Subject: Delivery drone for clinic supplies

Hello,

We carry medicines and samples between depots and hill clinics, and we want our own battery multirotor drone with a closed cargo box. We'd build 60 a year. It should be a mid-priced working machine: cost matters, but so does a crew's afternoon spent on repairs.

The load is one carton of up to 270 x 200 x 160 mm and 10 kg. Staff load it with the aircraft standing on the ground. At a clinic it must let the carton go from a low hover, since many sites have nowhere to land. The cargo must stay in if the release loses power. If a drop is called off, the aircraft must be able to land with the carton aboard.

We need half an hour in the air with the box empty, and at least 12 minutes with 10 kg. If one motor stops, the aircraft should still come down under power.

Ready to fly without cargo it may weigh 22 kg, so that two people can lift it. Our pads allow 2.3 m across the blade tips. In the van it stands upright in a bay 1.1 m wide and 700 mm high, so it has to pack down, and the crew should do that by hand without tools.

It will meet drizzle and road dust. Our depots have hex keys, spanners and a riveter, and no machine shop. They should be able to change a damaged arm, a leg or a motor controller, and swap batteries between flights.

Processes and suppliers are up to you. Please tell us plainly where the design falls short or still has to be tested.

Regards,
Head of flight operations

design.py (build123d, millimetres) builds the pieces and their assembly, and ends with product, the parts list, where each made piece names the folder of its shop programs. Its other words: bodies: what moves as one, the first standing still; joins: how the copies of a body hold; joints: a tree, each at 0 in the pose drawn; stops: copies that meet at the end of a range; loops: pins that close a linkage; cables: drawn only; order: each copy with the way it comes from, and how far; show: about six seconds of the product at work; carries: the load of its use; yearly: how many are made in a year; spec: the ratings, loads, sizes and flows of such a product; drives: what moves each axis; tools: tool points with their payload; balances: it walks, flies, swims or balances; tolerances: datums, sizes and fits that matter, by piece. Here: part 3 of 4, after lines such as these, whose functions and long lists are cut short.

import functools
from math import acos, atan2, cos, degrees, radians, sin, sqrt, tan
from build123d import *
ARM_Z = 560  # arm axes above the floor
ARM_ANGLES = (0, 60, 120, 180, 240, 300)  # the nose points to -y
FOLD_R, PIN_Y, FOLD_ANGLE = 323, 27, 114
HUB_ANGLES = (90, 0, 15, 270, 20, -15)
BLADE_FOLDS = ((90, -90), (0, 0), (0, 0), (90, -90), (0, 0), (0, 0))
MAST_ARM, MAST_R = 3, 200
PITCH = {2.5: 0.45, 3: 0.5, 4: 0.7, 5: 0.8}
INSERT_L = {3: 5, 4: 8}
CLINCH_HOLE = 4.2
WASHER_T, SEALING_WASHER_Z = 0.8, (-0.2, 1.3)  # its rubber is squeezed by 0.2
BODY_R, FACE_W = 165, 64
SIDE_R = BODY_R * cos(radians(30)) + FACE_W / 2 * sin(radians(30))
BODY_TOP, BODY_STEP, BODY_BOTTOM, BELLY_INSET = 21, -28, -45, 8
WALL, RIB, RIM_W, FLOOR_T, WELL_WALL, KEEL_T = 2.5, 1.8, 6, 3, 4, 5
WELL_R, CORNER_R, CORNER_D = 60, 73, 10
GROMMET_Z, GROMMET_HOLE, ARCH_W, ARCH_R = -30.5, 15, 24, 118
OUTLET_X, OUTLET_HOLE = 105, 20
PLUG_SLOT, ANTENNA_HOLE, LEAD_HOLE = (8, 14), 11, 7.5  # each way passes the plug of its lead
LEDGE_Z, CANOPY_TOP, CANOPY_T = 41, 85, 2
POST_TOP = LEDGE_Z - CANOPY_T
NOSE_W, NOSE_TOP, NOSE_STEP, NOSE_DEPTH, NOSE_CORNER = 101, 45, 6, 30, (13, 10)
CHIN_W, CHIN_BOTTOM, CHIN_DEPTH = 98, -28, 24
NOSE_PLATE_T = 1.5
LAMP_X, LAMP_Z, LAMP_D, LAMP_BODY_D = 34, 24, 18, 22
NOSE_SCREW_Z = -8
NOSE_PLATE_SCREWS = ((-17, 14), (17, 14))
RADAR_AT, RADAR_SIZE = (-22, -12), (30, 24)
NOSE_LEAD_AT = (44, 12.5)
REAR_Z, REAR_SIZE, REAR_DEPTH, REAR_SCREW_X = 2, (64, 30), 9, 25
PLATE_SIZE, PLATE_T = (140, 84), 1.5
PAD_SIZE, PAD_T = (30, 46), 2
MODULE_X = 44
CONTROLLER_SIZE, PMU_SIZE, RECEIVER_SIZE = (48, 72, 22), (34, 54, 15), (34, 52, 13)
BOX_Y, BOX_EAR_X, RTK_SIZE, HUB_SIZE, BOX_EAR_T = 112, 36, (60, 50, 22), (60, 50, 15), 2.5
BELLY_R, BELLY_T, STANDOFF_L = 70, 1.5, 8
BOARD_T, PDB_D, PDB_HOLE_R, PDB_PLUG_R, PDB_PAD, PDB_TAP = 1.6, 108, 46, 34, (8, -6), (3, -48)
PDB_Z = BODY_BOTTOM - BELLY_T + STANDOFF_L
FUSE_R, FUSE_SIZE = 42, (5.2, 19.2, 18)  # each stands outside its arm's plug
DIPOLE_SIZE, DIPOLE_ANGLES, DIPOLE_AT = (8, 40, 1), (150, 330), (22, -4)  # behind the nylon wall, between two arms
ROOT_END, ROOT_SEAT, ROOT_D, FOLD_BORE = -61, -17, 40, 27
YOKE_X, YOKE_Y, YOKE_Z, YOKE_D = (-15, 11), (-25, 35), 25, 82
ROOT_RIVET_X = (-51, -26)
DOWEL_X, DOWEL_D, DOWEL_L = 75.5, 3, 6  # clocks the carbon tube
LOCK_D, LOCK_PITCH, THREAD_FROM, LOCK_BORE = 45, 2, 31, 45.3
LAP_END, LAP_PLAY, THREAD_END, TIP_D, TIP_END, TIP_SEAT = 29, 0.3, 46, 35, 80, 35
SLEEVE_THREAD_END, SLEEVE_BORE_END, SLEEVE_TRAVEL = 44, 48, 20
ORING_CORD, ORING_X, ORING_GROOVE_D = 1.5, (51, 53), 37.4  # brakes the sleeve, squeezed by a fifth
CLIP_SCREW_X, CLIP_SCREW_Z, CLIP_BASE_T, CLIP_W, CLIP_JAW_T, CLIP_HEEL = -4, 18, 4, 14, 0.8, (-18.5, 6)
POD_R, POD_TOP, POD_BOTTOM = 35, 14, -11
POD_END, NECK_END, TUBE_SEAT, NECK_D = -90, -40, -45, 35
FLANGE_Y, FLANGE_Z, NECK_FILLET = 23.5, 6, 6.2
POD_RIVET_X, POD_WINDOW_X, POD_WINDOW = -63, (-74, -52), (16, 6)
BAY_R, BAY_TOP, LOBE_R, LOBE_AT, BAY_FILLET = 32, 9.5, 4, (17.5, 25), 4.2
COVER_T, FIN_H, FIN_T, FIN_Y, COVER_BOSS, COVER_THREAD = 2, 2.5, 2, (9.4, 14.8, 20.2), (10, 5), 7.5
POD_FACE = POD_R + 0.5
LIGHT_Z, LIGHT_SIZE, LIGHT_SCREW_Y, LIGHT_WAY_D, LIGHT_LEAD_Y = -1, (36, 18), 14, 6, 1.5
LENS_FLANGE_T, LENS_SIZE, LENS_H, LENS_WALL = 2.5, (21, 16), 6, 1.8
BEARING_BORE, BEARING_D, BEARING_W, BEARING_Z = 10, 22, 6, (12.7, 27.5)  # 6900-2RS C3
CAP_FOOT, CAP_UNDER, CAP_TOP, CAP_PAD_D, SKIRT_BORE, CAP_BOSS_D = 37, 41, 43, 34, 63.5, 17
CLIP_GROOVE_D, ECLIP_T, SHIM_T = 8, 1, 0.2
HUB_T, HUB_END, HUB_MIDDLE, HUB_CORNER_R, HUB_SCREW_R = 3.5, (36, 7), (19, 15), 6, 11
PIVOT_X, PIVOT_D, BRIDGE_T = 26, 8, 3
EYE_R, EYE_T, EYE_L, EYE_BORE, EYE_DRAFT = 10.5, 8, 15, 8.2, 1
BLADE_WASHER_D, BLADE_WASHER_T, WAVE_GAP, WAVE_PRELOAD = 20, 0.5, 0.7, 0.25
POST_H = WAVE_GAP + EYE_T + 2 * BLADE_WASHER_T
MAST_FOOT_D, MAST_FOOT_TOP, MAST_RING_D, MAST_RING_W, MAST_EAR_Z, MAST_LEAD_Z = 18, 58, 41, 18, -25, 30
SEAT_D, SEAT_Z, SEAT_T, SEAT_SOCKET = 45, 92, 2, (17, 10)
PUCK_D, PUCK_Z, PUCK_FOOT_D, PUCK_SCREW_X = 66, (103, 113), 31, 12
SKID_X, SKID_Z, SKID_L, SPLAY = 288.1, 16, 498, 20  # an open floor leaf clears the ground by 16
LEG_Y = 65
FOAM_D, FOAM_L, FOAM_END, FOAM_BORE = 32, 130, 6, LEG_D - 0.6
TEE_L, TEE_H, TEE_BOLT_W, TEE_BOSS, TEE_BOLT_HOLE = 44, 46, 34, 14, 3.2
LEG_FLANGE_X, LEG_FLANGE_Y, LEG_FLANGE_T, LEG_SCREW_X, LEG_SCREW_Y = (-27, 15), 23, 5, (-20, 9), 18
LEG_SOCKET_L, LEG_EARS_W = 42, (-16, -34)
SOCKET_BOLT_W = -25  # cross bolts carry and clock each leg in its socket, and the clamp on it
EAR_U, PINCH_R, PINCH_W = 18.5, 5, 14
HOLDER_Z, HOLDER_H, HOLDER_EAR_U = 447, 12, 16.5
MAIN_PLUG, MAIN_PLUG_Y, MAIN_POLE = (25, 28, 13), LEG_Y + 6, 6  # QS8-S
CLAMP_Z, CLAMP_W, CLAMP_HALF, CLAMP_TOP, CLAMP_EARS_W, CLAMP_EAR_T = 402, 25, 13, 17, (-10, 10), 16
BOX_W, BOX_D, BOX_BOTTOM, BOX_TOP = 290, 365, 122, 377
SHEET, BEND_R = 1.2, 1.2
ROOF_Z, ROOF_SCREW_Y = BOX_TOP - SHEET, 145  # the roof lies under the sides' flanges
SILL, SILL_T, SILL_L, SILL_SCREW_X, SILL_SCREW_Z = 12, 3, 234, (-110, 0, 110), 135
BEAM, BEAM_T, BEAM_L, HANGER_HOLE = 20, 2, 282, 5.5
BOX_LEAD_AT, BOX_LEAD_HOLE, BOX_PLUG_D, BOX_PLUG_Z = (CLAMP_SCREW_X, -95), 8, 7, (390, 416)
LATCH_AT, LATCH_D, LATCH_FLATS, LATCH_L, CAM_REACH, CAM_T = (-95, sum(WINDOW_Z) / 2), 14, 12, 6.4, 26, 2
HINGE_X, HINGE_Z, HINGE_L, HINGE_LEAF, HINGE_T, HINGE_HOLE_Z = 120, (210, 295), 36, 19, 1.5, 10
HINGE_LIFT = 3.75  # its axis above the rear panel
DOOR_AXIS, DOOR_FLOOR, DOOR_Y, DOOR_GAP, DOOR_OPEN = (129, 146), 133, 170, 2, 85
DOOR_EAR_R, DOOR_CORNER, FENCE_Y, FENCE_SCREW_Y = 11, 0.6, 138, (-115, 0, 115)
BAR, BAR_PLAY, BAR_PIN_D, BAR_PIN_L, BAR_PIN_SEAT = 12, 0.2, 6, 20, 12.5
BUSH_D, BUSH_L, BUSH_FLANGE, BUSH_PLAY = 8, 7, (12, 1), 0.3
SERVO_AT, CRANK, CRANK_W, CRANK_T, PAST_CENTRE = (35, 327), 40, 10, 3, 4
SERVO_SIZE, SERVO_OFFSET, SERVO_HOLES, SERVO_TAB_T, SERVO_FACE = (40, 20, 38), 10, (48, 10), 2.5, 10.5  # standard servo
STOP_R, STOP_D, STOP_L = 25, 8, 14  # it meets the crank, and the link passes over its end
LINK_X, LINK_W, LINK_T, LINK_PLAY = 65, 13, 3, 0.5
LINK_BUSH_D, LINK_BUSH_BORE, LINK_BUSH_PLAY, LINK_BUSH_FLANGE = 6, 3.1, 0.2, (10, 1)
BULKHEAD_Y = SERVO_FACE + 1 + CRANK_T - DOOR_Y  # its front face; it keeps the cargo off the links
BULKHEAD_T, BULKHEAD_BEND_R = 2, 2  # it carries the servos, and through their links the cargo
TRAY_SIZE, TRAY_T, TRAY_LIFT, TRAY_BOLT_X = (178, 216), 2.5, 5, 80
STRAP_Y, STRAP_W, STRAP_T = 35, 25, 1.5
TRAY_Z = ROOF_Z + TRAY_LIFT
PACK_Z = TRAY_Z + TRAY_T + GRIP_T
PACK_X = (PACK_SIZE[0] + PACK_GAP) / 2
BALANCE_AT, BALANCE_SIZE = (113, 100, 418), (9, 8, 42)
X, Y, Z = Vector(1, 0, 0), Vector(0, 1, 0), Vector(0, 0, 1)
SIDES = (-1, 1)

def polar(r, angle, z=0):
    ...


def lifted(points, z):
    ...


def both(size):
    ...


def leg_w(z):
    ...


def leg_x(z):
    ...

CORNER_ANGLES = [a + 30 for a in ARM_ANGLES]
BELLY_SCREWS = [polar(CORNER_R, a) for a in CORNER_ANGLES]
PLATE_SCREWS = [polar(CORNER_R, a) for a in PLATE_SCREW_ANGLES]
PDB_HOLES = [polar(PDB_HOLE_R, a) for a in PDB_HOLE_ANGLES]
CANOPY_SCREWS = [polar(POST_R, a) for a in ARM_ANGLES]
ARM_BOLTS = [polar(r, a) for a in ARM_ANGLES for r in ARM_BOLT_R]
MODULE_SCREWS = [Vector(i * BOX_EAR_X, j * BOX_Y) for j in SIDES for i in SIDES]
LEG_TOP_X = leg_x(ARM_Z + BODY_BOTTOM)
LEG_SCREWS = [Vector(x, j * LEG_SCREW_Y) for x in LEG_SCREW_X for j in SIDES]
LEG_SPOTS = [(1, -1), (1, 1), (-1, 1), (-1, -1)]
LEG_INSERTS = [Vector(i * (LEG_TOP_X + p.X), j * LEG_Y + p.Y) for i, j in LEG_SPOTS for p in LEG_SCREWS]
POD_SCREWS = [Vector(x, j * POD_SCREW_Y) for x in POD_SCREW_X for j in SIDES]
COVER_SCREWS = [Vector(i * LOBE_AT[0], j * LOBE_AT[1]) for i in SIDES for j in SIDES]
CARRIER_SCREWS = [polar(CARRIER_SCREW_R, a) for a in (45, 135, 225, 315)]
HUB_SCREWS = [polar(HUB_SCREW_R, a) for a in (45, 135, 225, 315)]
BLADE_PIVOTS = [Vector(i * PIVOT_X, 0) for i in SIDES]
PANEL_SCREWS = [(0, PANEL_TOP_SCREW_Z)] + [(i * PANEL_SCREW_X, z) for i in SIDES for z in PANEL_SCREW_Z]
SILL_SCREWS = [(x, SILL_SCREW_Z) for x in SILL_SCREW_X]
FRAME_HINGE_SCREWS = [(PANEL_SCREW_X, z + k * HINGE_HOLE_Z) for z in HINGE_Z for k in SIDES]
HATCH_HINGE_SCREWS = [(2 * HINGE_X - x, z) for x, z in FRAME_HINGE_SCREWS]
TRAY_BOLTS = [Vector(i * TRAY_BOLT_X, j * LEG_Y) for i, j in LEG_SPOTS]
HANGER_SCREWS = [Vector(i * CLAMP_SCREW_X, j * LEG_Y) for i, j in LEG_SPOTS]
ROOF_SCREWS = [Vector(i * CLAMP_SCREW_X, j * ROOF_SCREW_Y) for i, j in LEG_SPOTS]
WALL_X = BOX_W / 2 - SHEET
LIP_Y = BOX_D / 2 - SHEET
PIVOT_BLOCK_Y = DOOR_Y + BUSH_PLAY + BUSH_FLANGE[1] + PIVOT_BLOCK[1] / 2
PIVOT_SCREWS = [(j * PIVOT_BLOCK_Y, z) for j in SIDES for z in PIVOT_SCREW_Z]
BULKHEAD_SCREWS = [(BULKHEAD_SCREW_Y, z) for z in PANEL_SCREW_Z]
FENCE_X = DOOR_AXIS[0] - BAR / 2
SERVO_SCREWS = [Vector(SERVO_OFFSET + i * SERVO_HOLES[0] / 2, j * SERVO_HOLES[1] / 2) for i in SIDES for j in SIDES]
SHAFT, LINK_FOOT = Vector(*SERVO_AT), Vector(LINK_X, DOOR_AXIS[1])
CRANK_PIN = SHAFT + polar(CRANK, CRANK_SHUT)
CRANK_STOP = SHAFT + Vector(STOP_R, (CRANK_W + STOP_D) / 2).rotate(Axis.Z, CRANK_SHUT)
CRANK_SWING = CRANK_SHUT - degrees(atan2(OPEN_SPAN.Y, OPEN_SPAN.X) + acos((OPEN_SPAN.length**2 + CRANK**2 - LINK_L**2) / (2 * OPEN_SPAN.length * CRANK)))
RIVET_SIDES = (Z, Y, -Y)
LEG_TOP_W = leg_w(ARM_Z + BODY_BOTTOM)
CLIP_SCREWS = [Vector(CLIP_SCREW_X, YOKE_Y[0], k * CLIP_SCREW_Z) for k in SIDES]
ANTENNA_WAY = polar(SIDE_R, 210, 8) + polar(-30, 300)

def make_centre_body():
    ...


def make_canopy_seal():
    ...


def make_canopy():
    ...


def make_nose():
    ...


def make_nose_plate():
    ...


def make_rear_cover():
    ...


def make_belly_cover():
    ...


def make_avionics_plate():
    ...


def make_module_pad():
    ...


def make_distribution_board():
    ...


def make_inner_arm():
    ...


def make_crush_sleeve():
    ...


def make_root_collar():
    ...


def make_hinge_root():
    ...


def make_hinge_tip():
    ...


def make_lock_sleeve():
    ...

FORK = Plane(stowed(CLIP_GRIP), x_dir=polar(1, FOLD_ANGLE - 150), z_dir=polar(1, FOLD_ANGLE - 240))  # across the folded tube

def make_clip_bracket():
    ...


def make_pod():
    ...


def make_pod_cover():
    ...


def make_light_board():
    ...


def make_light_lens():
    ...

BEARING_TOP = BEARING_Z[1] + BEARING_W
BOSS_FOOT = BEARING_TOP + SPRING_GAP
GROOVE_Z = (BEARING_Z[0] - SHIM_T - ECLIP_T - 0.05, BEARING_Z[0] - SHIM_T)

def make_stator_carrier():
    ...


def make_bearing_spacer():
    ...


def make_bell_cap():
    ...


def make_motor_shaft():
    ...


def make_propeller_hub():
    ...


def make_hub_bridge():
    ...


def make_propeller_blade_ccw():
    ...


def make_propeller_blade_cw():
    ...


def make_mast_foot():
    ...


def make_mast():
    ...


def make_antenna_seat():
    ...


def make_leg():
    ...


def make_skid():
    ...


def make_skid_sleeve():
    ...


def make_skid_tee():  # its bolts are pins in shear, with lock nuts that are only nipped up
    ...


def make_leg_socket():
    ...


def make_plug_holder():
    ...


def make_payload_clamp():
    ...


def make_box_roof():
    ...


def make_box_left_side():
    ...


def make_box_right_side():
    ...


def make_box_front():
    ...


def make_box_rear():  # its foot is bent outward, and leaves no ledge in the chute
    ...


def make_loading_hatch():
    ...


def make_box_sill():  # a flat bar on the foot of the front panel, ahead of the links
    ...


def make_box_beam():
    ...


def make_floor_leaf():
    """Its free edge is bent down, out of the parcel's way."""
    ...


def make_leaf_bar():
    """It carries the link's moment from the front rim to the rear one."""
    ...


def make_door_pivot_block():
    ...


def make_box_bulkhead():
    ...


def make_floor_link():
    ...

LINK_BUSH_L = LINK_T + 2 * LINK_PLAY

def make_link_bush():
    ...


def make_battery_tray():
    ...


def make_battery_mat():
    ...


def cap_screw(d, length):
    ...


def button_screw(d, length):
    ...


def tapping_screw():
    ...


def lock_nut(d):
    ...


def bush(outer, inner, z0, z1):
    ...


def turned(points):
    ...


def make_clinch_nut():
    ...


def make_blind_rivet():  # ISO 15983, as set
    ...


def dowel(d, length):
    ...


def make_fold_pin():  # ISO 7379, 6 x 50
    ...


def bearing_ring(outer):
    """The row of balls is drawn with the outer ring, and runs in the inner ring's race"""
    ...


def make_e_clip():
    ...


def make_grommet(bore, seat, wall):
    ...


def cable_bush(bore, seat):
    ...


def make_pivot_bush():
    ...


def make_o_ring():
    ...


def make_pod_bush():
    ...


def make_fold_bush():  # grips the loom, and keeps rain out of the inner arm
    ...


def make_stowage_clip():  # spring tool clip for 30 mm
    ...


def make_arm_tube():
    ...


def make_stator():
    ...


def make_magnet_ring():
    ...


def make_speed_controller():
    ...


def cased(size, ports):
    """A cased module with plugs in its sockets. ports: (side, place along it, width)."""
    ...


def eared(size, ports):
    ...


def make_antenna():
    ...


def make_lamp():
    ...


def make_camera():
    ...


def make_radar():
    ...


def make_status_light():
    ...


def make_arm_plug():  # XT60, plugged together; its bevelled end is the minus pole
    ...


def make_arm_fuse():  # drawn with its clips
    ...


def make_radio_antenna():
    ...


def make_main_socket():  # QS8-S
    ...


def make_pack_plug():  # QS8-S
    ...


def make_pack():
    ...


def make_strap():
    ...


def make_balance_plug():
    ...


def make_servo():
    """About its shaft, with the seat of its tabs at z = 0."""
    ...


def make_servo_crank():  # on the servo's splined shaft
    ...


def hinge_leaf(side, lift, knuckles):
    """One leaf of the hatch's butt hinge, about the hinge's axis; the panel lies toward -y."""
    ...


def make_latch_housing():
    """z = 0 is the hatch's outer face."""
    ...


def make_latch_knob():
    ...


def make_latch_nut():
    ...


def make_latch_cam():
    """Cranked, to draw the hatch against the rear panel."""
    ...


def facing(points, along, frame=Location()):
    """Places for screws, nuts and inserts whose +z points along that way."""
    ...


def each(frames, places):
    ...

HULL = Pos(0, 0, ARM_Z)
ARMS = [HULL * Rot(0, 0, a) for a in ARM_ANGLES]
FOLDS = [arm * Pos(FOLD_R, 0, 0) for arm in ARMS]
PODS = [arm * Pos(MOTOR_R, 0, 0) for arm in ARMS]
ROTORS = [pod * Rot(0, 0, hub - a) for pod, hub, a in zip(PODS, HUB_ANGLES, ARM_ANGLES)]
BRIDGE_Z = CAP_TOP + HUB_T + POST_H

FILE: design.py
BLADE_Z = BRIDGE_Z - BLADE_WASHER_T - EYE_T / 2  # lift presses it on the upper washer; the spring lies under the lower one
PIVOTS = [[rotor * Rot(0, 0, 180 * n) * Pos(PIVOT_X, 0, BLADE_Z) * Rot(0, 0, fold) for n, fold in enumerate(folds)] for rotor, folds in zip(ROTORS, BLADE_FOLDS)]
LIGHTS = [pod * Plane((POD_FACE, 0, LIGHT_Z), x_dir=Y, z_dir=X).location for pod in PODS]
MAST = ARMS[MAST_ARM] * Pos(MAST_R, 0, 0)
NOSE = HULL * Pos(0, -SIDE_R, 0)
NOSE_BACK = NOSE * Plane((0, -NOSE_PLATE_T, 0), x_dir=X, z_dir=-Y).location
REAR = HULL * Plane((0, SIDE_R, REAR_Z), x_dir=-X, z_dir=Y).location
PDB = HULL * Pos(0, 0, PDB_Z)
DECK_Z = BODY_TOP + PLATE_T + PAD_T
TURNS = [Rot(0, 0, 0 if i > 0 else 180) for i, j in LEG_SPOTS]
LEGS = [turn * Pos(SKID_X, i * j * LEG_Y, SKID_Z) * Rot(0, -SPLAY, 0) for turn, (i, j) in zip(TURNS, LEG_SPOTS)]
LEG_TOPS = [turn * Pos(LEG_TOP_X, i * j * LEG_Y, ARM_Z + BODY_BOTTOM) for turn, (i, j) in zip(TURNS, LEG_SPOTS)]
CLAMPS = [leg * Pos(0, 0, leg_w(CLAMP_Z)) for leg in LEGS]
HOLDERS = [Pos(i * leg_x(HOLDER_Z), -LEG_Y, HOLDER_Z) * Rot(0, -i * SPLAY, 0) for i in (1, -1)]
SKIDS = [Pos(i * SKID_X, 0, SKID_Z) * Rot(0, -i * SPLAY, 0) for i in (1, -1)]
HATCH_AXES = [Pos(HINGE_X, BOX_D / 2 + HINGE_LIFT, z) for z in HINGE_Z]
FRONT_LIGHTS = (4, 5)
DIPOLES = [HULL * Rot(0, 0, a) * Plane((SIDE_R - WALL, *DIPOLE_AT), x_dir=-Y, z_dir=-X).location for a in DIPOLE_ANGLES]
LATCH = Plane((LATCH_AT[0], BOX_D / 2 + SHEET, LATCH_AT[1]), x_dir=X, z_dir=Y).location
HALVES = (1, -1)  # right, left
LEAVES = [Rot(0, 0, 0), Rot(0, 0, 180)]
BARS = [leaf * Pos(DOOR_AXIS[0], 0, DOOR_AXIS[1]) for leaf in LEAVES]


def in_front(point, y, heading=X):
    """A place in each half of the floor's drive, whose +z points forward."""
    return [Plane((i * point.X, y, point.Y), x_dir=(i * heading.X, 0, heading.Y), z_dir=-Y).location for i in HALVES]


SERVOS = in_front(SHAFT, BULKHEAD_Y)
LINK_PINS = [place for pair in zip(in_front(CRANK_PIN, -DOOR_Y), in_front(LINK_FOOT, -DOOR_Y)) for place in pair]


def through_legs(*points):
    """The middles of bolts that cross each leg; +z points away from the other leg of that side."""
    return [place for leg, (i, j) in zip(LEGS, LEG_SPOTS) for place in facing(points, Y * i * j, leg)]


def near(middles, half):
    return each(middles, [Pos(0, 0, half)])


def far(middles, half):
    return each(middles, [Rot(180, 0, 0) * Pos(0, 0, half)])


def panel_at(y):
    """For a flat piece drawn in x and height, with its rear face at y."""
    return Plane((0, y, 0), x_dir=X, z_dir=-Y).location


def on_panel(points, y, along):
    return facing([(x, y, z) for x, z in points], along)


if __name__ == "__main__":
    m3x5, m3x6, m3x8 = button_screw(3, 5), button_screw(3, 6), button_screw(3, 8)
    cap_m3x8, cap_m3x12, cap_m4x12, cap_m4x16 = cap_screw(3, 8), cap_screw(3, 12), cap_screw(4, 12), cap_screw(4, 16)
    insert_m3, nut_m4, tapper = bush(4, 3, -INSERT_L[3], 0), lock_nut(4), tapping_screw()
    lens, light_screws = make_light_lens(), facing([(i * LIGHT_SCREW_Y, 0, BOARD_T + LENS_FLANGE_T) for i in SIDES], Z)
    nut_m3, washer_m4, cap_m3x35, clinch, rivet = lock_nut(3), bush(9, 4.3, 0, WASHER_T), cap_screw(3, 35), make_clinch_nut(), make_blind_rivet()
    posts = [Pos(i * PIVOT_X, 0, CAP_TOP + HUB_T) for i in (1, -1)]
    pinches = through_legs(*[(EAR_U, 0, LEG_TOP_W + w) for w in LEG_EARS_W]) + each(HOLDERS, facing([X * -HOLDER_EAR_U], -Y)) + facing([Z * MAST_EAR_Z], -Y, MAST)
    tee_bolts = each(LEGS, facing([Vector()], X)) + through_legs(Z * TEE_BOLT_W)
    socket_bolts, clamp_bolts = through_legs(Z * (LEG_TOP_W + SOCKET_BOLT_W)), through_legs(Z * leg_w(CLAMP_Z))
    bar_ends = each(BARS, [facing([Y * j * DOOR_Y], Y * j)[0] for j in SIDES])
    servo_screws = each(SERVOS, facing(SERVO_SCREWS, Z))

    def copies(piece, places):
        return [place * piece for place in places]

    assembly = Compound(children=[
        HULL * make_centre_body(),  # Centre body-1
        *copies(insert_m3, facing(lifted(BELLY_SCREWS, BODY_BOTTOM), -Z, HULL)),  # Insert M3
        *copies(insert_m3, facing(lifted(PLATE_SCREWS + MODULE_SCREWS, BODY_TOP) + lifted(CANOPY_SCREWS, POST_TOP), Z, HULL)),  # Insert M3
        *copies(insert_m3, facing([(0, 0, NOSE_SCREW_Z)], -Y, NOSE) + facing([(i * REAR_SCREW_X, 0, 0) for i in SIDES], Z, REAR)),  # Insert M3
        *copies(bush(5, 4, -INSERT_L[4], 0), facing(lifted(LEG_INSERTS, BODY_BOTTOM), -Z, HULL)),  # Insert M4
        *copies(make_grommet(GROMMET_HOLE - 2.5, GROMMET_HOLE, WELL_WALL), [facing([(i * WELL_R, 0, GROMMET_Z)], X * i, HULL)[0] for i in (1, -1)]),  # Well grommet
        *copies(make_grommet(OUTLET_HOLE - 3, OUTLET_HOLE, KEEL_T), facing([(i * OUTLET_X, 0, BODY_BOTTOM) for i in (1, -1)], Z, HULL)),  # Outlet grommet
        facing([ANTENNA_WAY], polar(-1, 210), HULL)[0] * cable_bush(3, ANTENNA_HOLE),  # Antenna bush-1
        *copies(make_radio_antenna(), DIPOLES),  # Radio antenna
        HULL * Pos(0, 0, BODY_BOTTOM - BELLY_T) * make_belly_cover(),  # Belly cover-1
        *copies(bush(CLINCH_HOLE, 3, 0, STANDOFF_L), facing(lifted(PDB_HOLES, BODY_BOTTOM - BELLY_T), Z, HULL)),  # Standoff
        PDB * make_distribution_board(),  # Distribution board-1
        *copies(make_arm_plug(), [PDB * Rot(0, 0, a) * Pos(PDB_PLUG_R, 0, BOARD_T) for a in CORNER_ANGLES]),  # Arm plug
        *copies(make_arm_fuse(), [PDB * Rot(0, 0, a) * Pos(FUSE_R, 0, BOARD_T) for a in CORNER_ANGLES]),  # Arm fuse
        *copies(m3x6, facing(lifted(PDB_HOLES, BOARD_T), Z, PDB)),  # Board screw, thread lock
        *copies(m3x6, facing(lifted(BELLY_SCREWS, BODY_BOTTOM - BELLY_T), -Z, HULL)),  # Belly screw, thread lock
        HULL * Pos(0, 0, BODY_TOP) * make_avionics_plate(),  # Avionics plate-1
        *copies(m3x6, facing(lifted(PLATE_SCREWS, BODY_TOP + PLATE_T), Z, HULL)),  # Plate screw, thread lock
        *copies(make_module_pad(), [HULL * Pos(x, 0, BODY_TOP + PLATE_T) for x in (0, -MODULE_X, MODULE_X)]),  # Module pad
        HULL * Pos(0, 0, DECK_Z) * cased(CONTROLLER_SIZE, [(Y, 0, 42), (-Y, 0, 42)]),  # Flight controller-1
        HULL * Pos(-MODULE_X, 0, DECK_Z) * cased(PMU_SIZE, [(Y, 0, 24), (-Y, 0, 24)]),  # Power module-1
        HULL * Pos(MODULE_X, 0, DECK_Z) * cased(RECEIVER_SIZE, [(-Y, 0, 24), (Y, 0, 16)]),  # Radio receiver-1
        HULL * Pos(0, -BOX_Y, BODY_TOP) * eared(RTK_SIZE, [(Y, 0, 16), (-X, 16, 8)]),  # Positioning receiver-1
        HULL * Pos(0, BOX_Y, BODY_TOP) * eared(HUB_SIZE, [(-Y, 0, 50), (X, -16, 12), (-X, -16, 12)]),  # CAN hub-1
        *copies(m3x8, facing(lifted(MODULE_SCREWS, BODY_TOP + BOX_EAR_T), Z, HULL)),  # Module screw, thread lock
        HULL * Pos(0, 0, BODY_TOP) * make_canopy_seal(),  # Canopy seal-1
        HULL * make_canopy(),  # Canopy-1
        *copies(bush(7, 3.2, *SEALING_WASHER_Z), facing(lifted(CANOPY_SCREWS, LEDGE_Z), Z, HULL)),  # Canopy washer
        *copies(m3x8, facing(lifted(CANOPY_SCREWS, LEDGE_Z + SEALING_WASHER_Z[1]), Z, HULL)),  # Canopy screw, nylon patch
        NOSE * make_nose(),  # Nose-1
        NOSE * panel_at(0) * make_nose_plate(),  # Nose plate-1
        *copies(make_lamp(), [NOSE_BACK * Pos(i * LAMP_X, LAMP_Z) for i in SIDES]),  # Lamp
        NOSE_BACK * Pos(0, LAMP_Z) * make_camera(),  # Camera-1
        NOSE_BACK * Pos(*RADAR_AT) * make_radar(),  # Obstacle radar-1
        facing([(NOSE_LEAD_AT[0], -NOSE_DEPTH, NOSE_LEAD_AT[1])], Y, NOSE)[0] * bush(LEAD_HOLE + 0.4, 3, 0, WALL),  # Nose bush-1
        *copies(tapper, facing([(x, 0, z) for x, z in NOSE_PLATE_SCREWS], Y, NOSE)),  # Nose plate screw
        facing([(0, -CHIN_DEPTH, NOSE_SCREW_Z)], -Y, NOSE)[0] * button_screw(3, 30),  # Nose screw, nylon patch-1
        REAR * make_rear_cover(),  # Rear cover-1
        REAR * make_status_light(),  # Status light-1
        *copies(m3x8, facing([(i * REAR_SCREW_X, 0, 3) for i in SIDES], Z, REAR)),  # Rear cover screw, thread lock
        *copies(make_inner_arm(), ARMS),  # Inner arm
        *copies(make_crush_sleeve(), facing(ARM_BOLTS, Z, HULL)),  # Crush sleeve
        *copies(make_root_collar(), each(ARMS, [Plane((BODY_R, 0, 0), z_dir=X).location])),  # Root collar
        *copies(washer_m4, facing(lifted(ARM_BOLTS, BODY_TOP), Z, HULL) + facing(lifted(ARM_BOLTS, -BODY_TOP), -Z, HULL)),  # Arm washer
        *copies(cap_screw(4, 50), facing(lifted(ARM_BOLTS, BODY_TOP + WASHER_T), Z, HULL)),  # Arm bolt
        *copies(nut_m4, facing(lifted(ARM_BOLTS, -BODY_TOP - WASHER_T), -Z, HULL)),  # Arm nut
        *copies(make_hinge_root(), FOLDS),  # Hinge root
        *copies(make_fold_bush(), each(FOLDS, facing([X * ROOT_SEAT], X))),  # Fold bush
        *copies(rivet, each(FOLDS, [place for side in RIVET_SIDES for place in facing([X * x + side * ROOT_D / 2 for x in ROOT_RIVET_X], side)])),  # Hinge rivet
        *copies(make_fold_pin(), each(FOLDS, [Pos(0, PIN_Y, YOKE_Z)])),  # Fold pin
        *copies(lock_nut(5), each(FOLDS, facing([(0, PIN_Y, -YOKE_Z)], -Z))),  # Fold pin nut
        *copies(make_clip_bracket(), FOLDS),  # Clip bracket
        *copies(make_stowage_clip(), each(FOLDS, [FORK.location])),  # Stowage clip
        *copies(tapper, each(FOLDS, facing([X * (CLIP_HEEL[0] + CLIP_JAW_T)], X, FORK.location))),  # Clip screw
        *copies(cap_m4x12, each(FOLDS, facing([p - Y * CLIP_BASE_T for p in CLIP_SCREWS], -Y))),  # Bracket screw, thread lock
        *copies(make_hinge_tip(), FOLDS),  # Hinge tip
        *copies(make_lock_sleeve(), FOLDS),  # Lock sleeve
        *copies(make_o_ring(), each(FOLDS, facing([X * sum(ORING_X) / 2], X))),  # Sleeve O-ring
        *copies(make_arm_tube(), FOLDS),  # Arm tube
        *copies(dowel(DOWEL_D, DOWEL_L), each(FOLDS, facing([(DOWEL_X, TIP_D / 2 - 0.1, 0)], -Y))),  # Tube dowel
        *copies(make_pod(), PODS),  # Pod

        *copies(cap_m3x12, each(PODS, facing(lifted(POD_SCREWS, FLANGE_Z), Z))),  # Pod screw, thread lock
        *copies(rivet, each(PODS, facing([(POD_RIVET_X, 0, NECK_D / 2)], Z))),  # Pod rivet
        *copies(make_pod_bush(), each(PODS, facing([X * TUBE_SEAT], X))),  # Pod bush
        *copies(make_pod_cover(), each(PODS, [Pos(0, 0, POD_BOTTOM) * Rot(180, 0, 0)])),  # Pod cover
        *copies(m3x8, each(PODS, facing(lifted(COVER_SCREWS, POD_BOTTOM - COVER_T), -Z))),  # Cover screw, thread lock
        *copies(make_speed_controller(), each(PODS, [Pos(0, 0, POD_BOTTOM)])),  # Speed controller
        *copies(make_light_board(), LIGHTS),  # Light board
        *copies(lens, [light * Pos(0, 0, BOARD_T) for k, light in enumerate(LIGHTS) if k not in FRONT_LIGHTS]),  # Light lens
        *copies(lens, [LIGHTS[k] * Pos(0, 0, BOARD_T) for k in FRONT_LIGHTS]),  # Front light lens
        *copies(m3x8, each(LIGHTS, light_screws)),  # Lens screw, nylon patch
        *copies(make_stator_carrier(), PODS),  # Stator carrier
        *copies(cap_m3x8, each(PODS, facing(lifted(CARRIER_SCREWS, BAY_TOP), -Z))),  # Motor screw, thread lock
        *copies(make_stator(), PODS),  # Motor stator
        *copies(bearing_ring(True), each(PODS, [Pos(0, 0, z) for z in BEARING_Z])),  # Bearing outer ring
        *copies(bearing_ring(False), each(ROTORS, [Pos(0, 0, z) for z in BEARING_Z])),  # Bearing inner ring
        *copies(make_bearing_spacer(), PODS),  # Bearing spacer
        *copies(make_motor_shaft(), ROTORS),  # Motor shaft
        *copies(bush(14, BEARING_BORE + 0.1, BEARING_Z[0] - SHIM_T, BEARING_Z[0]), ROTORS),  # Shaft shim
        *copies(make_e_clip(), each(ROTORS, [Pos(0, 0, GROOVE_Z[1] - ECLIP_T)])),  # Shaft clip
        *copies(make_bell_cap(), ROTORS),  # Bell cap
        *copies(bush(13.8, BEARING_BORE + 0.3, BEARING_TOP, BOSS_FOOT + WAVE_PRELOAD), ROTORS),  # Bearing spring
        *copies(make_magnet_ring(), ROTORS),  # Motor rotor
        *copies(make_propeller_hub(), each(ROTORS, [Pos(0, 0, CAP_TOP)])),  # Propeller hub
        *copies(cap_m3x8, each(ROTORS, facing(lifted(HUB_SCREWS, CAP_TOP + HUB_T), Z))),  # Hub screw, thread lock
        *copies(bush(15, 8.4, -WAVE_PRELOAD, WAVE_GAP), each(ROTORS, posts)),  # Wave washer
        *copies(bush(BLADE_WASHER_D, EYE_BORE, 0, BLADE_WASHER_T), each(ROTORS, near(posts, WAVE_GAP) + near(posts, POST_H - BLADE_WASHER_T))),  # Blade washer
        *copies(make_propeller_blade_ccw(), [place for pair in PIVOTS[0::2] for place in pair]),  # Propeller blade CCW
        *copies(make_propeller_blade_cw(), [place for pair in PIVOTS[1::2] for place in pair]),  # Propeller blade CW
        *copies(make_hub_bridge(), each(ROTORS, [Pos(0, 0, BRIDGE_Z)])),  # Hub bridge
        *copies(button_screw(4, 12), each(ROTORS, facing(lifted(BLADE_PIVOTS, BRIDGE_Z + BRIDGE_T), Z))),  # Bridge screw, thread lock
        MAST * make_mast_foot(),  # Mast foot-1
        MAST * make_mast(),  # Mast-1
        MAST * make_antenna_seat(),  # Antenna seat-1
        MAST * make_antenna(),  # GNSS antenna-1
        *copies(m3x6, facing([(0, j * PUCK_SCREW_X, SEAT_Z) for j in SIDES], -Z, MAST)),  # Antenna screw, thread lock
        *copies(make_leg_socket(), LEG_TOPS),  # Leg socket
        *copies(cap_m4x12, each(LEG_TOPS, facing(lifted(LEG_SCREWS, -LEG_FLANGE_T), -Z))),  # Socket screw, thread lock
        *copies(washer_m4, near(pinches, PINCH_W / 2) + far(pinches, PINCH_W / 2)),  # Pinch washer
        *copies(cap_screw(4, 25), near(pinches, PINCH_W / 2 + WASHER_T)),  # Pinch screw
        *copies(nut_m4, far(pinches, PINCH_W / 2 + WASHER_T)),  # Pinch nut
        *copies(make_leg(), LEGS),  # Leg
        *copies(cap_m3x35, near(socket_bolts, TEE_BOSS)),  # Socket bolt
        *copies(nut_m3, far(socket_bolts, TEE_BOSS)),  # Socket nut
        *copies(make_skid_tee(), LEGS),  # Skid tee
        *copies(cap_m3x35, near(tee_bolts, TEE_BOSS)),  # Tee bolt
        *copies(nut_m3, far(tee_bolts, TEE_BOSS)),  # Tee nut
        *copies(make_skid(), SKIDS),  # Skid
        *copies(make_skid_sleeve(), each(SKIDS, [Plane(Y * j * (SKID_L / 2 + FOAM_END - FOAM_L), z_dir=Y * j).location for j in SIDES])),  # Skid sleeve
        *copies(make_plug_holder(), HOLDERS),  # Plug holder
        *copies(make_main_socket(), each(HOLDERS, [Pos(0, MAIN_PLUG_Y, 0)])),  # Main socket
        *copies(make_pack_plug(), each(HOLDERS, [Pos(0, MAIN_PLUG_Y, 0)])),  # Pack plug
        *copies(make_payload_clamp(), CLAMPS),  # Payload clamp
        *copies(cap_screw(3, 30), near(clamp_bolts, CLAMP_W / 2)),  # Clamp bolt
        *copies(nut_m3, far(clamp_bolts, CLAMP_W / 2)),  # Clamp nut
        *copies(cap_m4x16, each(CLAMPS, facing([(EAR_U, -CLAMP_EAR_T / 2, w) for w in CLAMP_EARS_W], -Y))),  # Clamp screw, thread lock
        Location() * make_box_roof(),  # Box roof-1
        Location() * make_box_left_side(),  # Box left side-1
        Location() * make_box_right_side(),  # Box right side-1
        *copies(m3x5, facing(lifted(ROOF_SCREWS, BOX_TOP), Z)),  # Roof screw, thread lock
        *copies(make_box_beam(), [Pos(0, j * LEG_Y + BEAM / 2 + 1, ROOF_Z - SHEET) * Rot(180, 0, 0) for j in SIDES]),  # Box beam
        *copies(washer_m4, facing(lifted(HANGER_SCREWS, ROOF_Z - SHEET - BEAM_T), -Z)),  # Hanger washer
        *copies(cap_m4x12, facing(lifted(HANGER_SCREWS, ROOF_Z - SHEET - BEAM_T - WASHER_T), -Z)),  # Hanger screw, thread lock
        *copies(clinch, on_panel(PANEL_SCREWS, SHEET - LIP_Y, Y) + on_panel(PANEL_SCREWS + FRAME_HINGE_SCREWS, LIP_Y - SHEET, -Y)),  # Clinch nut
        *copies(clinch, facing(lifted(ROOF_SCREWS, ROOF_Z - SHEET), -Z)),  # Clinch nut
        *copies(clinch, on_panel(HATCH_HINGE_SCREWS, BOX_D / 2, -Y)),  # Hatch clinch nut
        panel_at(-LIP_Y) * make_box_front(),  # Box front-1
        panel_at(BOX_D / 2) * make_box_rear(),  # Box rear-1
        Pos(0, SILL_T / 2 - LIP_Y, SILL_SCREW_Z) * make_box_sill(),  # Box sill-1
        *copies(m3x5, on_panel(SILL_SCREWS, -BOX_D / 2, -Y)),  # Sill screw, thread lock
        *copies(m3x5, on_panel(PANEL_SCREWS, -BOX_D / 2, -Y) + on_panel(PANEL_SCREWS, BOX_D / 2, Y)),  # Panel screw, thread lock
        panel_at(BOX_D / 2 + SHEET) * make_loading_hatch(),  # Loading hatch-1
        *copies(hinge_leaf(1, 0, [(-HINGE_L / 2, -6.2), (6.2, HINGE_L / 2)]), HATCH_AXES),  # Hinge frame leaf
        *copies(hinge_leaf(-1, SHEET, [both(6)]), HATCH_AXES),  # Hinge hatch leaf
        *copies(m3x6, on_panel(FRAME_HINGE_SCREWS, BOX_D / 2 + HINGE_T, Y)),  # Frame leaf screw, thread lock
        *copies(m3x5, on_panel(HATCH_HINGE_SCREWS, BOX_D / 2 + SHEET + HINGE_T, Y)),  # Hatch leaf screw, thread lock
        LATCH * make_latch_housing(),  # Latch housing-1
        LATCH * make_latch_knob(),  # Latch knob-1
        LATCH * make_latch_nut(),  # Latch nut-1
        LATCH * make_latch_cam(),  # Latch cam-1
        far([LATCH], LATCH_L + CAM_T)[0] * m3x6,  # Cam screw, thread lock-1
        Location() * make_box_bulkhead(),  # Box bulkhead-1
        *copies(clinch, [place for i in HALVES for place in facing([(i * (WALL_X - BULKHEAD_T), y, z) for y, z in BULKHEAD_SCREWS], X * -i)]),  # Bulkhead clinch nut
        *copies(m3x5, [place for i in HALVES for place in facing([(i * BOX_W / 2, y, z) for y, z in BULKHEAD_SCREWS], X * i)]),  # Bulkhead screw, thread lock
        *copies(bush(STOP_D, 3, 0, STOP_L), in_front(CRANK_STOP, BULKHEAD_Y)),  # Crank stop
        *copies(m3x8, far(in_front(CRANK_STOP, BULKHEAD_Y), BULKHEAD_T)),  # Stop screw, thread lock
        *copies(make_servo(), SERVOS),  # Release servo
        *copies(make_servo_crank(), in_front(SHAFT, BULKHEAD_Y, CRANK_PIN - SHAFT)),  # Servo crank
        *copies(button_screw(3, 10), near(servo_screws, SERVO_TAB_T)),  # Servo screw
        *copies(nut_m3, far(servo_screws, BULKHEAD_T)),  # Servo nut
        *copies(make_floor_link(), in_front(LINK_FOOT, -DOOR_Y - LINK_PLAY, CRANK_PIN - LINK_FOOT)),  # Floor link
        *copies(make_link_bush(), LINK_PINS),  # Link bush
        *copies(m3x8, near(LINK_PINS, LINK_BUSH_L + LINK_BUSH_FLANGE[1])),  # Link screw, thread lock
        *copies(make_floor_leaf(), LEAVES),  # Floor leaf
        *copies(clinch, far(in_front(LINK_FOOT, -DOOR_Y), SHEET)),  # Leaf clinch nut
        *copies(make_leaf_bar(), BARS),  # Leaf bar
        *copies(m3x8, each(LEAVES, facing([(FENCE_X - SHEET, y, DOOR_AXIS[1]) for y in FENCE_SCREW_Y], -X))),  # Leaf screw, thread lock
        *copies(dowel(BAR_PIN_D, BAR_PIN_L), near(bar_ends, -BAR_PIN_SEAT)),  # Leaf pin
        *copies(make_pivot_bush(), near(bar_ends, BUSH_PLAY)),  # Pivot bush
        *copies(make_door_pivot_block(), each(LEAVES, [Pos(0, j * PIVOT_BLOCK_Y, 0) for j in SIDES])),  # Door pivot block
        *copies(m3x8, each(LEAVES, facing([(BOX_W / 2, y, z) for y, z in PIVOT_SCREWS], X))),  # Pivot block screw, thread lock
        Pos(*BOX_LEAD_AT, ROOF_Z - SHEET) * make_grommet(4.5, BOX_LEAD_HOLE, 2 * SHEET),  # Box grommet-1
        Pos(*BOX_LEAD_AT) * turned([(0, BOX_PLUG_Z[0]), *[(BOX_PLUG_D, z) for z in BOX_PLUG_Z], (0, BOX_PLUG_Z[1])]),  # Release plug-1
        *copies(bush(10, 4.3, 0, TRAY_LIFT), facing(lifted(TRAY_BOLTS, ROOF_Z), Z)),  # Tray spacer
        Pos(0, 0, TRAY_Z) * make_battery_tray(),  # Battery tray-1
        *copies(button_screw(4, 18), facing(lifted(TRAY_BOLTS, TRAY_Z + TRAY_T), Z)),  # Tray bolt
        *copies(nut_m4, facing(lifted(TRAY_BOLTS, ROOF_Z - SHEET - BEAM_T), -Z)),  # Tray nut
        Pos(0, 0, TRAY_Z + TRAY_T) * make_battery_mat(),  # Battery mat-1
        *copies(make_pack(), [Pos(i * PACK_X, 0, PACK_Z) for i in (1, -1)]),  # Battery pack
        *copies(make_strap(), [Pos(0, j * STRAP_Y, TRAY_Z) for j in SIDES]),  # Battery strap
        Pos(*BALANCE_AT) * make_balance_plug(),  # Balance plug-1
    ])


# ================================================================ the product
ANODISED, NYLON, STEEL = "black anodised", "#1d1e20 plastic", "stainless steel"
BOX_PAINT, AL, AL_SHEET = "#2b2e2b paint", "aluminium 6061-T6", "aluminium 5052-H32"


def made(name, material, finish, **more):
    return {name: {"folder": name.lower().replace(" ", "_"), "material": material, "finish": finish, **more}}


def bought(name, what, finish=None, **more):
    return {name: {"bought": what, **({"finish": finish} if finish else {}), **more}}


def thread(male, d, pitch, start, end):
    return {"male": male, "d": d, "pitch": pitch, "from": list(start), "to": list(end)}


LOCK_THREAD = lambda male, x0, x1: [thread(male, LOCK_D, LOCK_PITCH, X * x0, X * x1)]
BLACK_STEEL = "blackened steel"
MOTOR = "frameless brushless outrunner motor 6218, 24 slots, 28 magnets, 150 rpm/V, 50 V 2000 W peak"
SERVO = "waterproof bus servo 12 V 4.5 N m with position feedback and 40 mm crank"
CAM_LATCH = "quarter-turn cam latch with wing knob and spring detent, M14 housing"
BLIND_RIVET = "blind rivet ISO 15983 4 x 8, stainless"
pieces = {
    **made("Centre body", "PA12", NYLON),
    **made("Canopy", "ASA", "#1f3fc4 plastic"),
    **made("Canopy seal", "foam", "black foam"),
    **made("Nose", "PA12", NYLON),
    **made("Nose plate", "ABS", NYLON),
    **made("Rear cover", "PA12", NYLON),
    **made("Belly cover", AL_SHEET, ANODISED),
    **made("Avionics plate", AL_SHEET, ANODISED),
    **made("Module pad", "foam", "dark grey foam"),
    **made("Distribution board", "FR4", "green"),
    **made("Inner arm", AL, ANODISED),
    **made("Crush sleeve", AL, "aluminium"),
    **made("Root collar", "rubber EPDM", "black rubber"),
    **made("Hinge root", AL, ANODISED),
    **made("Hinge tip", AL, ANODISED, threads=LOCK_THREAD(True, THREAD_FROM, THREAD_END)),
    **made("Lock sleeve", "acetal (POM)", NYLON, threads=LOCK_THREAD(False, THREAD_FROM, SLEEVE_THREAD_END)),
    **made("Clip bracket", "PA12", NYLON),
    **made("Pod", AL, ANODISED),
    **made("Pod cover", AL, ANODISED),
    **made("Light board", "FR4", "white"),
    **made("Light lens", "PC", "#24382c plastic"),
    "Front light lens": {"folder": "light_lens", "material": "PC", "finish": "#2cf08c plastic"},
    **made("Stator carrier", AL, "aluminium"),
    **made("Bearing spacer", AL, "aluminium"),
    **made("Motor shaft", "stainless steel 303", STEEL),
    **made("Bell cap", AL, ANODISED),
    **made("Propeller hub", "aluminium 7075-T6", ANODISED),
    **made("Hub bridge", AL, ANODISED),
    **made("Propeller blade CCW", "PA6-GF30", "#2c2d2f plastic"),
    **made("Propeller blade CW", "PA6-GF30", "#2c2d2f plastic"),
    **made("Mast foot", "PA12", NYLON),
    **made("Mast", AL, ANODISED),
    **made("Antenna seat", "PA12", NYLON),
    **made("Leg socket", "PA12", NYLON),
    **made("Leg", AL, ANODISED),
    **made("Skid tee", "PA12", NYLON),
    **made("Skid", AL, ANODISED),
    **made("Skid sleeve", "foam", "#38393a foam"),
    **made("Plug holder", "PA12", NYLON),
    **made("Payload clamp", AL, ANODISED),
    **made("Box roof", AL_SHEET, BOX_PAINT),
    **made("Box left side", AL_SHEET, BOX_PAINT),
    **made("Box right side", AL_SHEET, BOX_PAINT),
    **made("Box front", AL_SHEET, BOX_PAINT),
    **made("Box rear", AL_SHEET, BOX_PAINT),
    **made("Loading hatch", AL_SHEET, BOX_PAINT),
    **made("Box bulkhead", AL_SHEET, "aluminium"),
    **made("Floor leaf", AL_SHEET, BOX_PAINT),
    **made("Leaf bar", "aluminium 6063-T6", ANODISED),
    **made("Floor link", AL_SHEET, ANODISED),
    **made("Link bush", "stainless steel 303", STEEL),
    **made("Box beam", "aluminium 6063-T6", "aluminium"),
    **made("Box sill", "aluminium 6063-T6", ANODISED),
    **made("Door pivot block", AL, ANODISED),
    **made("Battery tray", AL_SHEET, ANODISED),
    **made("Battery mat", "rubber EPDM", "black rubber"),
    **bought("Arm tube", "carbon fibre tube 30 x 27 x 302, roll-wrapped, ground to 30 -0.05", "#232426 plastic", material="carbon fibre", grams=62),
    **bought("Stowage clip", "spring steel tool clip for 30 mm tube, plastic coated", "black plastic", material="spring steel", flexible=True, grams=9),
    **bought("Motor stator", MOTOR, "copper", material="steel", grams=225),
    **bought("Motor rotor", MOTOR, BLACK_STEEL, material="steel", grams=105),
    **bought("Speed controller", "ESC, sensorless FOC, 12S 80 A peak, potted, with plugged leads and a 44.4 V to 5 V converter for the light", "dark grey plastic", grams=48),
    **bought("Bearing outer ring", "BEARING 6900"),
    **bought("Bearing inner ring", "BEARING 6900"),
    **bought("Shaft shim", "shim 10 x 14 x 0.2", STEEL, material="stainless steel 304"),  # 0.1 to 0.3, picked to leave the shaft just free
    **bought("Shaft clip", "DIN6799 8"),
    **bought("Blade washer", "PTFE washer 8.2 x 20 x 0.5", "white plastic", material="PTFE"),
    **bought("Wave washer", "light wave spring 8.4 x 15 x 0.15, 30 N at 0.7 mm", STEEL, material="stainless spring steel 301", flexible=True, grams=0.2),  # drawn flat
    **bought("Bearing spring", "bearing preload wave spring 10.3 x 13.8 x 0.15, 30 N at 0.8 mm", STEEL, material="stainless spring steel 301", flexible=True, grams=0.1),  # drawn flat
    **bought("Hinge rivet", BLIND_RIVET, STEEL, material="stainless steel 304", set=True),
    **bought("Pod rivet", BLIND_RIVET, STEEL, material="stainless steel 304", set=True),
    **bought("Tube dowel", "ISO2338 3x6", STEEL),
    **bought("Leaf pin", "ISO2338 6x20", STEEL),
    **bought("Pivot bush", "flanged plastic plain bearing 6 x 8 x 7", "dark grey plastic", material="acetal (POM)"),
    **bought("Fold pin", "shoulder screw ISO 7379 6 x 50, M5", STEEL, material="stainless steel 304",
             threads=[thread(True, 5, PITCH[5], Z * (-2 * YOKE_Z), Z * (-2 * YOKE_Z - 9.5))]),
    **bought("Flight controller", "flight controller 5 V 3 W with gyros, accelerometers and barometer", "black plastic", grams=87),
    **bought("Power module", "power module 12S to 5 V 3 A and 12 V 6 A, with voltage sensing", "dark grey plastic", grams=41),
    **bought("Radio receiver", "2.4 GHz control, telemetry and video radio 5 V 3 W, with two antenna sockets", "dark grey plastic", grams=30),
    **bought("Radio antenna", "2.4 GHz dipole antenna 40 x 8, self-adhesive, with coaxial lead", "black plastic", grams=3),
    **bought("Positioning receiver", "RTK and PPK satellite receiver 5 V 2 W", "#1c2238 plastic", grams=75),
    **bought("CAN hub", "CAN hub 12 V with switched lamp and servo outputs", "black plastic", grams=45),
    **bought("GNSS antenna", "GNSS antenna puck 66 mm with compass, 5 V", "#1a1e38 plastic", grams=48,
             threads=[thread(False, 3, PITCH[3], (0, j * PUCK_SCREW_X, SEAT_Z + SEAT_T), (0, j * PUCK_SCREW_X, SEAT_Z + SEAT_T + 6)) for j in SIDES]),
    **bought("Lamp", "LED spot lamp 12 V 2 W, 22 mm", "#f4f2dc plastic", grams=14),
    **bought("Camera", "colour camera module 22 x 22, 5 V 1 W", "#101012 plastic", grams=16),
    **bought("Obstacle radar", "sealed 77 GHz obstacle radar module, CAN, 12 V 2 W", "black plastic", grams=22),
    **bought("Status light", "RGB status light module 12 V 1 W", "white plastic", grams=8),
    **bought("Arm plug", "XT60 connector pair, 60 A", "yellow plastic", grams=7),
    **bought("Arm fuse", "blade fuse 40 A, 58 V DC, with soldered clips", "#d8741c plastic", grams=4),
    **bought("Main socket", "QS8-S connector, male, 110 A, 300 A peak", "black plastic", grams=18),
    **bought("Pack plug", "QS8-S anti-spark connector, female, 110 A, 300 A peak", "black plastic", grams=18),
    **bought("Release plug", "sealed 3-pin in-line connector pair, keyed, 5 A", "black plastic", grams=4),
    **bought("Balance plug", "balance plug JST-XH 7 pin with grip", "#d8d6c4 plastic", grams=3),
    **bought("Battery pack", "lithium polymer battery 6S 22.2 V 25 Ah 10C, 20C peak, with protection board and thermistor", "#383a38 plastic", grams=2650),
    **bought("Battery strap", "hook-and-loop strap 25 x 600", "black fabric", material="fabric", flexible=True, grams=14),
    **bought("Release servo", SERVO, "black plastic", grams=70),
    **bought("Servo crank", SERVO, "aluminium", grams=6, threads=[thread(False, 3, PITCH[3], (CRANK, 0, SERVO_FACE + 1 + CRANK_T), (CRANK, 0, SERVO_FACE + 1))]),
    **bought("Hinge frame leaf", "cranked butt hinge 36 x 38, stainless", STEEL, material="stainless steel 304"),
    **bought("Hinge hatch leaf", "cranked butt hinge 36 x 38, stainless", STEEL, material="stainless steel 304"),
    **bought("Latch housing", CAM_LATCH, "black plastic", material="zinc", threads=[thread(True, LATCH_D, 1, Z * -SHEET, Z * (0.2 - LATCH_L))]),
    **bought("Latch knob", CAM_LATCH, "black plastic", material="zinc", threads=[thread(False, 3, PITCH[3], Z * (-LATCH_L - CAM_T), Z * (8 - LATCH_L - CAM_T))]),
    **bought("Latch nut", "panel nut M14 x 1 of the cam latch", STEEL, material="stainless steel 304", threads=[thread(False, LATCH_D, 1, Z * -SHEET, Z * (-SHEET - 2.5))]),
    **bought("Latch cam", "cranked cam 26 of the cam latch", STEEL, material="stainless steel 304"),
    **bought("Well grommet", "rubber grommet 12.5 x 15 x 4", "black rubber", material="rubber EPDM"),
    **bought("Outlet grommet", "rubber grommet 17 x 20 x 5", "black rubber", material="rubber EPDM"),
    **bought("Pod bush", "rubber grommet sleeve 16 x 18 x 14", "black rubber", material="rubber EPDM"),
    **bought("Box grommet", "split rubber grommet 4.5 x 8 x 2.4", "black rubber", material="rubber EPDM"),
    **bought("Antenna bush", "split rubber cable bush 3 x 11 x 2.5", "black rubber", material="rubber EPDM"),
    **bought("Nose bush", "split rubber cable bush 3 x 7.5 x 2.5", "black rubber", material="rubber EPDM"),
    **bought("Fold bush", "split rubber cable bush 9.5 x 27 x 5", "black rubber", material="rubber EPDM"),
    **bought("Sleeve O-ring", "ORING 35x1.5", "black rubber", material="rubber EPDM"),
    **bought("Tray spacer", "aluminium spacer 4.3 x 10 x 5", "aluminium", material=AL),
    **bought("Canopy washer", "bonded sealing washer 3.2 x 7 x 1.5", "black rubber", material="rubber EPDM"),  # its steel back is drawn with it
    **bought("Standoff", "STANDOFF M3x8"),
    **bought("Crank stop", "round spacer 8 x 14, tapped M3", "aluminium", material=AL, threads=[thread(False, 3, PITCH[3], Vector(), Z * STOP_L)]),
    **bought("Insert M3", "INSERT M3x5"),
    **bought("Insert M4", "INSERT M4x8"),
    **bought("Fold pin nut", "ISO7040 M5", STEEL),
}
for what, finish, names in (
    ("CLINCH M3", STEEL, ["Clinch nut", "Hatch clinch nut", "Bulkhead clinch nut", "Leaf clinch nut"]),
    ("ISO7089 M4", STEEL, ["Arm washer", "Pinch washer", "Hanger washer"]),
    ("ISO10511 M3", STEEL, ["Tee nut", "Socket nut", "Clamp nut", "Servo nut"]),
    ("ISO10511 M4", STEEL, ["Arm nut", "Pinch nut", "Tray nut"]),
    ("TAPPING 2.9x9.5", STEEL, ["Nose plate screw", "Clip screw"]),
    ("ISO7380 M3x6", STEEL, ["Board screw, thread lock", "Belly screw, thread lock", "Plate screw, thread lock", "Antenna screw, thread lock", "Cam screw, thread lock",
                             "Frame leaf screw, thread lock"]),
    ("ISO7380 M3x5", BLACK_STEEL, ["Sill screw, thread lock", "Panel screw, thread lock", "Hatch leaf screw, thread lock", "Roof screw, thread lock", "Bulkhead screw, thread lock"]),
    ("ISO7380 M3x8", STEEL, ["Module screw, thread lock", "Canopy screw, nylon patch", "Rear cover screw, thread lock", "Cover screw, thread lock", "Lens screw, nylon patch",
                             "Pivot block screw, thread lock", "Link screw, thread lock", "Leaf screw, thread lock", "Stop screw, thread lock"]),
    ("ISO7380 M3x10", STEEL, ["Servo screw"]),
    ("ISO7380 M3x30", BLACK_STEEL, ["Nose screw, nylon patch"]),
    ("ISO7380 M4x12", STEEL, ["Bridge screw, thread lock"]),
    ("ISO7380 M4x18", STEEL, ["Tray bolt"]),
    ("ISO4762 M3x8", STEEL, ["Motor screw, thread lock", "Hub screw, thread lock"]),
    ("ISO4762 M3x12", STEEL, ["Pod screw, thread lock"]),
    ("ISO4762 M3x30", STEEL, ["Clamp bolt"]),
    ("ISO4762 M3x35", STEEL, ["Tee bolt", "Socket bolt"]),
    ("ISO4762 M4x12", STEEL, ["Bracket screw, thread lock", "Socket screw, thread lock", "Hanger screw, thread lock"]),
    ("ISO4762 M4x16", STEEL, ["Clamp screw, thread lock"]),
    ("ISO4762 M4x25", STEEL, ["Pinch screw"]),
    ("ISO4762 M4x50", STEEL, ["Arm bolt"]),
):
    for name in names:
        pieces.update(bought(name, what, finish))


def run(name, first, last):
    return [f"{name}-{n}" for n in range(first, last + 1)]


def share(name, k, count=1):
    """The copies of a piece that belong to arm or leg k."""
    return run(name, k * count + 1, (k + 1) * count)


def one(name, k):
    return f"{name}-{k + 1}"


def at(frame, point=(0, 0, 0)):
    return (frame * Pos(Vector(point))).position


def way(frame, direction):
    return at(frame, direction) - at(frame)


def put(names, source=None, travel=40, **more):
    step = {"put": [names] if isinstance(names, str) else names, **more}
    return {**step, "from": list(source), "travel": travel} if source is not None else step


def group(name, *steps):
    return {"group": name, "steps": list(steps)}


def hinge(name, on, moves, point, axis, **more):
    return {"name": name, "type": "hinge", "on": on, "moves": moves, "at": list(point), "axis": list(axis), **more}


def blades_of(k):
    return share("Propeller blade CW" if k % 2 else "Propeller blade CCW", k // 2, 2)


def lens_of(k):
    return one("Front light lens", FRONT_LIGHTS.index(k)) if k in FRONT_LIGHTS else one("Light lens", k)


SIX = range(len(ARM_ANGLES))
PINCHES = len(LEGS) * len(LEG_EARS_W) + len(HOLDERS) + 1
GROMMETS = run("Well grommet", 1, 2) + run("Outlet grommet", 1, 2)
UNSCREWED = 360 * SLEEVE_TRAVEL / LOCK_PITCH
OPENED = {f"blade {k + 1}{'ab'[n]}": -BLADE_FOLDS[k][n] for k in SIX for n in (0, 1)}
parked = lambda *arms: {f"rotor {k + 1}": ARM_ANGLES[k] + 90 - HUB_ANGLES[k] for k in arms}
closed = lambda *arms: {f"blade {k + 1}{'ab'[n]}": (90, -90)[n] - BLADE_FOLDS[k][n] for k in arms for n in (0, 1)}
spun = lambda angle: {f"rotor {k + 1}": angle * (-1) ** k for k in SIX}
released = lambda angle: {"release right": angle, "release left": angle}
moving = lambda pose: {joint: value for joint, value in pose.items() if value}

bodies, joints, stops, drives, joins = {"frame": ["Centre body-1"]}, [], [], [], []
for k in SIX:
    n, following = k + 1, (k + 1) % 6 + 1
    arm, rotor = f"outer arm {n}", f"propeller {n}"
    bodies[arm] = [one(name, k) for name in ("Hinge tip", "Arm tube", "Tube dowel", "Pod", "Pod rivet", "Pod bush", "Pod cover", "Speed controller", "Light board",
                                             "Stator carrier", "Motor stator", "Bearing spacer")]
    bodies[arm] += [lens_of(k), *share("Lens screw, nylon patch", k, 2), *share("Bearing outer ring", k, 2)]
    bodies[arm] += [c for name in ("Pod screw", "Cover screw", "Motor screw") for c in share(name + ", thread lock", k, 4)]
    bodies[f"sleeve {n}"] = [one("Lock sleeve", k), one("Sleeve O-ring", k)]
    bodies[rotor] = [one(name, k) for name in ("Bell cap", "Motor rotor", "Motor shaft", "Shaft shim", "Shaft clip", "Bearing spring", "Propeller hub", "Hub bridge")]
    bodies[rotor] += share("Bearing inner ring", k, 2) + share("Wave washer", k, 2) + share("Blade washer", k, 4)
    bodies[rotor] += share("Hub screw, thread lock", k, 4) + share("Bridge screw, thread lock", k, 2)
    # An arm folds with the blades stowed and the next arm already half folded, since its pod comes to lie where that one's tube was.
    joints.append(hinge(f"fold {n}", "frame", arm, at(FOLDS[k], Y * PIN_Y), Z, range=[0, FOLD_ANGLE], holds_by=[one("Lock sleeve", k), one("Hinge root", k)],
                        after=moving({**parked(k, n % 6), **closed(k, n % 6), f"lock {n}": UNSCREWED, f"lock {following}": UNSCREWED, f"fold {following}": 65})))
    joints.append({"name": f"lock {n}", "type": "screw", "on": arm, "moves": f"sleeve {n}", "at": list(at(FOLDS[k], X * SLEEVE_THREAD_END)), "axis": list(way(FOLDS[k], X)),
                   "pitch": LOCK_PITCH, "range": [0, UNSCREWED], "comes_out": True, "holds_by": [one("Sleeve O-ring", k), one("Hinge tip", k)]})
    joints.append(hinge(f"rotor {n}", arm, rotor, at(PODS[k], Z * CAP_FOOT), Z))
    drives.append({"joint": f"rotor {n}", "by": [one("Motor stator", k), one("Motor rotor", k)], "rated": 1.5, "peak": 3, "speed": 36000})
    stops.append({"joint": f"lock {n}", "at": 0, "between": [one("Lock sleeve", k), one("Hinge root", k)]})
    stops.append({"joint": f"fold {n}", "at": 0, "between": [one("Hinge tip", k), one("Hinge root", k)]})
    stops.append({"joint": f"fold {n}", "at": FOLD_ANGLE, "between": [one("Arm tube", k), f"Stowage clip-{following}"]})  # its jaws spring 2 mm each
    for m, letter in enumerate("ab"):
        name, other, fold = f"blade {n}{letter}", f"blade {n}{'ba'[m]}", BLADE_FOLDS[k][m]
        bodies[name] = [blades_of(k)[m]]
        joints.append(hinge(name, rotor, name, at(PIVOTS[k][m]), Z, range=[-90 - fold, 90 - fold], holds_by=[share("Blade washer", k, 4)[m], blades_of(k)[m]]))
        stops += [{"joint": name, "at": end - fold, "between": [blades_of(k)[m], one("Propeller hub", k)]} for end in (-90, 90)]
    joins += [[one(a, k), one(b, k), how] for a, b, how in (
        ("Root collar", "Inner arm", "press"), ("Arm tube", "Hinge tip", "glue"), ("Pod", "Arm tube", "clamp"), ("Pod bush", "Pod", "press"),
        ("Inner arm", "Hinge root", "glue"), ("Fold bush", "Hinge root", "press"), ("Tube dowel", "Hinge tip", "press"), ("Pod rivet", "Arm tube", "stake"),
        ("Speed controller", "Pod cover", "glue"),
        ("Motor stator", "Stator carrier", "glue"), ("Motor rotor", "Bell cap", "glue"), ("Motor shaft", "Bell cap", "press"), ("Shaft clip", "Motor shaft", "snap"))]
    joins += [[c, one("Stator carrier", k), "press"] for c in share("Bearing outer ring", k, 2)]
    joins += [[c, one("Inner arm", k), "stake"] for c in share("Hinge rivet", k, 6)]
    joins += [[c, "Centre body-1", "press"] for c in share("Crush sleeve", k, 2)]
    joins += [[one(name, k), "Distribution board-1", "solder"] for name in ("Arm plug", "Arm fuse")]

loops = []
for k, (side, i) in enumerate(zip(("right", "left"), HALVES)):
    crank, link, leaf = (f"{side} {name}" for name in ("crank", "link", "leaf"))
    bushes, screws = share("Link bush", k, 2), share("Link screw, thread lock", k, 2)
    bodies[crank] = [one("Servo crank", k), bushes[0], screws[0]]
    bodies[link] = [one("Floor link", k)]
    bodies[leaf] = [one("Floor leaf", k), one("Leaf bar", k), one("Leaf clinch nut", k), *share("Leaf pin", k, 2), *share("Leaf screw, thread lock", k, 3), bushes[1], screws[1]]
    top, foot = (at(pin, Z * LINK_BUSH_L / 2) for pin in LINK_PINS[2 * k:2 * k + 2])
    # The floor opens in a low hover. Each servo reports its angle, so the aircraft lands only with both cranks on their stops, unless a leaf is stuck.
    joints += [hinge(f"release {side}", "frame", crank, at(SERVOS[k], Z * SERVO_FACE), Y * i, range=[0, CRANK_SWING]),
               hinge(f"link {side}", crank, link, top, Y * i),
               hinge(f"drop {side}", "frame", leaf, at(BARS[k]), Y * -i)]
    loops.append({"between": [link, leaf], "at": list(foot), "axis": list(Y)})
    drives.append({"joint": f"release {side}", "by": [one("Release servo", k), one("Servo crank", k)], "rated": 1.5, "peak": 4.5, "speed": 300})
    stops.append({"joint": f"release {side}", "at": 0, "between": [one("Servo crank", k), one("Crank stop", k)]})
    joins.append([one("Leaf clinch nut", k), one("Floor leaf", k), "press"])
    joins += [[c, one("Leaf bar", k), "press"] for c in share("Leaf pin", k, 2)]

bodies["hatch"] = ["Loading hatch-1", "Latch housing-1", "Latch nut-1", *run("Hinge hatch leaf", 1, 2), *run("Hatch clinch nut", 1, 4), *run("Hatch leaf screw, thread lock", 1, 4)]
bodies["knob"] = ["Latch knob-1", "Latch cam-1", "Cam screw, thread lock-1"]
joints += [
    hinge("load", "frame", "hatch", at(HATCH_AXES[0]), -Z, range=[0, 180], after={"unlatch": 90}),
    hinge("unlatch", "hatch", "knob", at(LATCH), Y, range=[0, 90], holds_by=["Latch knob-1", "Latch housing-1"]),
]
stops += [
    *[{"joint": "unlatch", "at": end, "between": ["Latch cam-1", "Latch housing-1"]} for end in (0, 90)],
    {"joint": "load", "at": 0, "between": ["Loading hatch-1", "Box rear-1"]},
    {"joint": "load", "at": 180, "between": ["Hatch leaf screw, thread lock-1", "Frame leaf screw, thread lock-1"]},
]
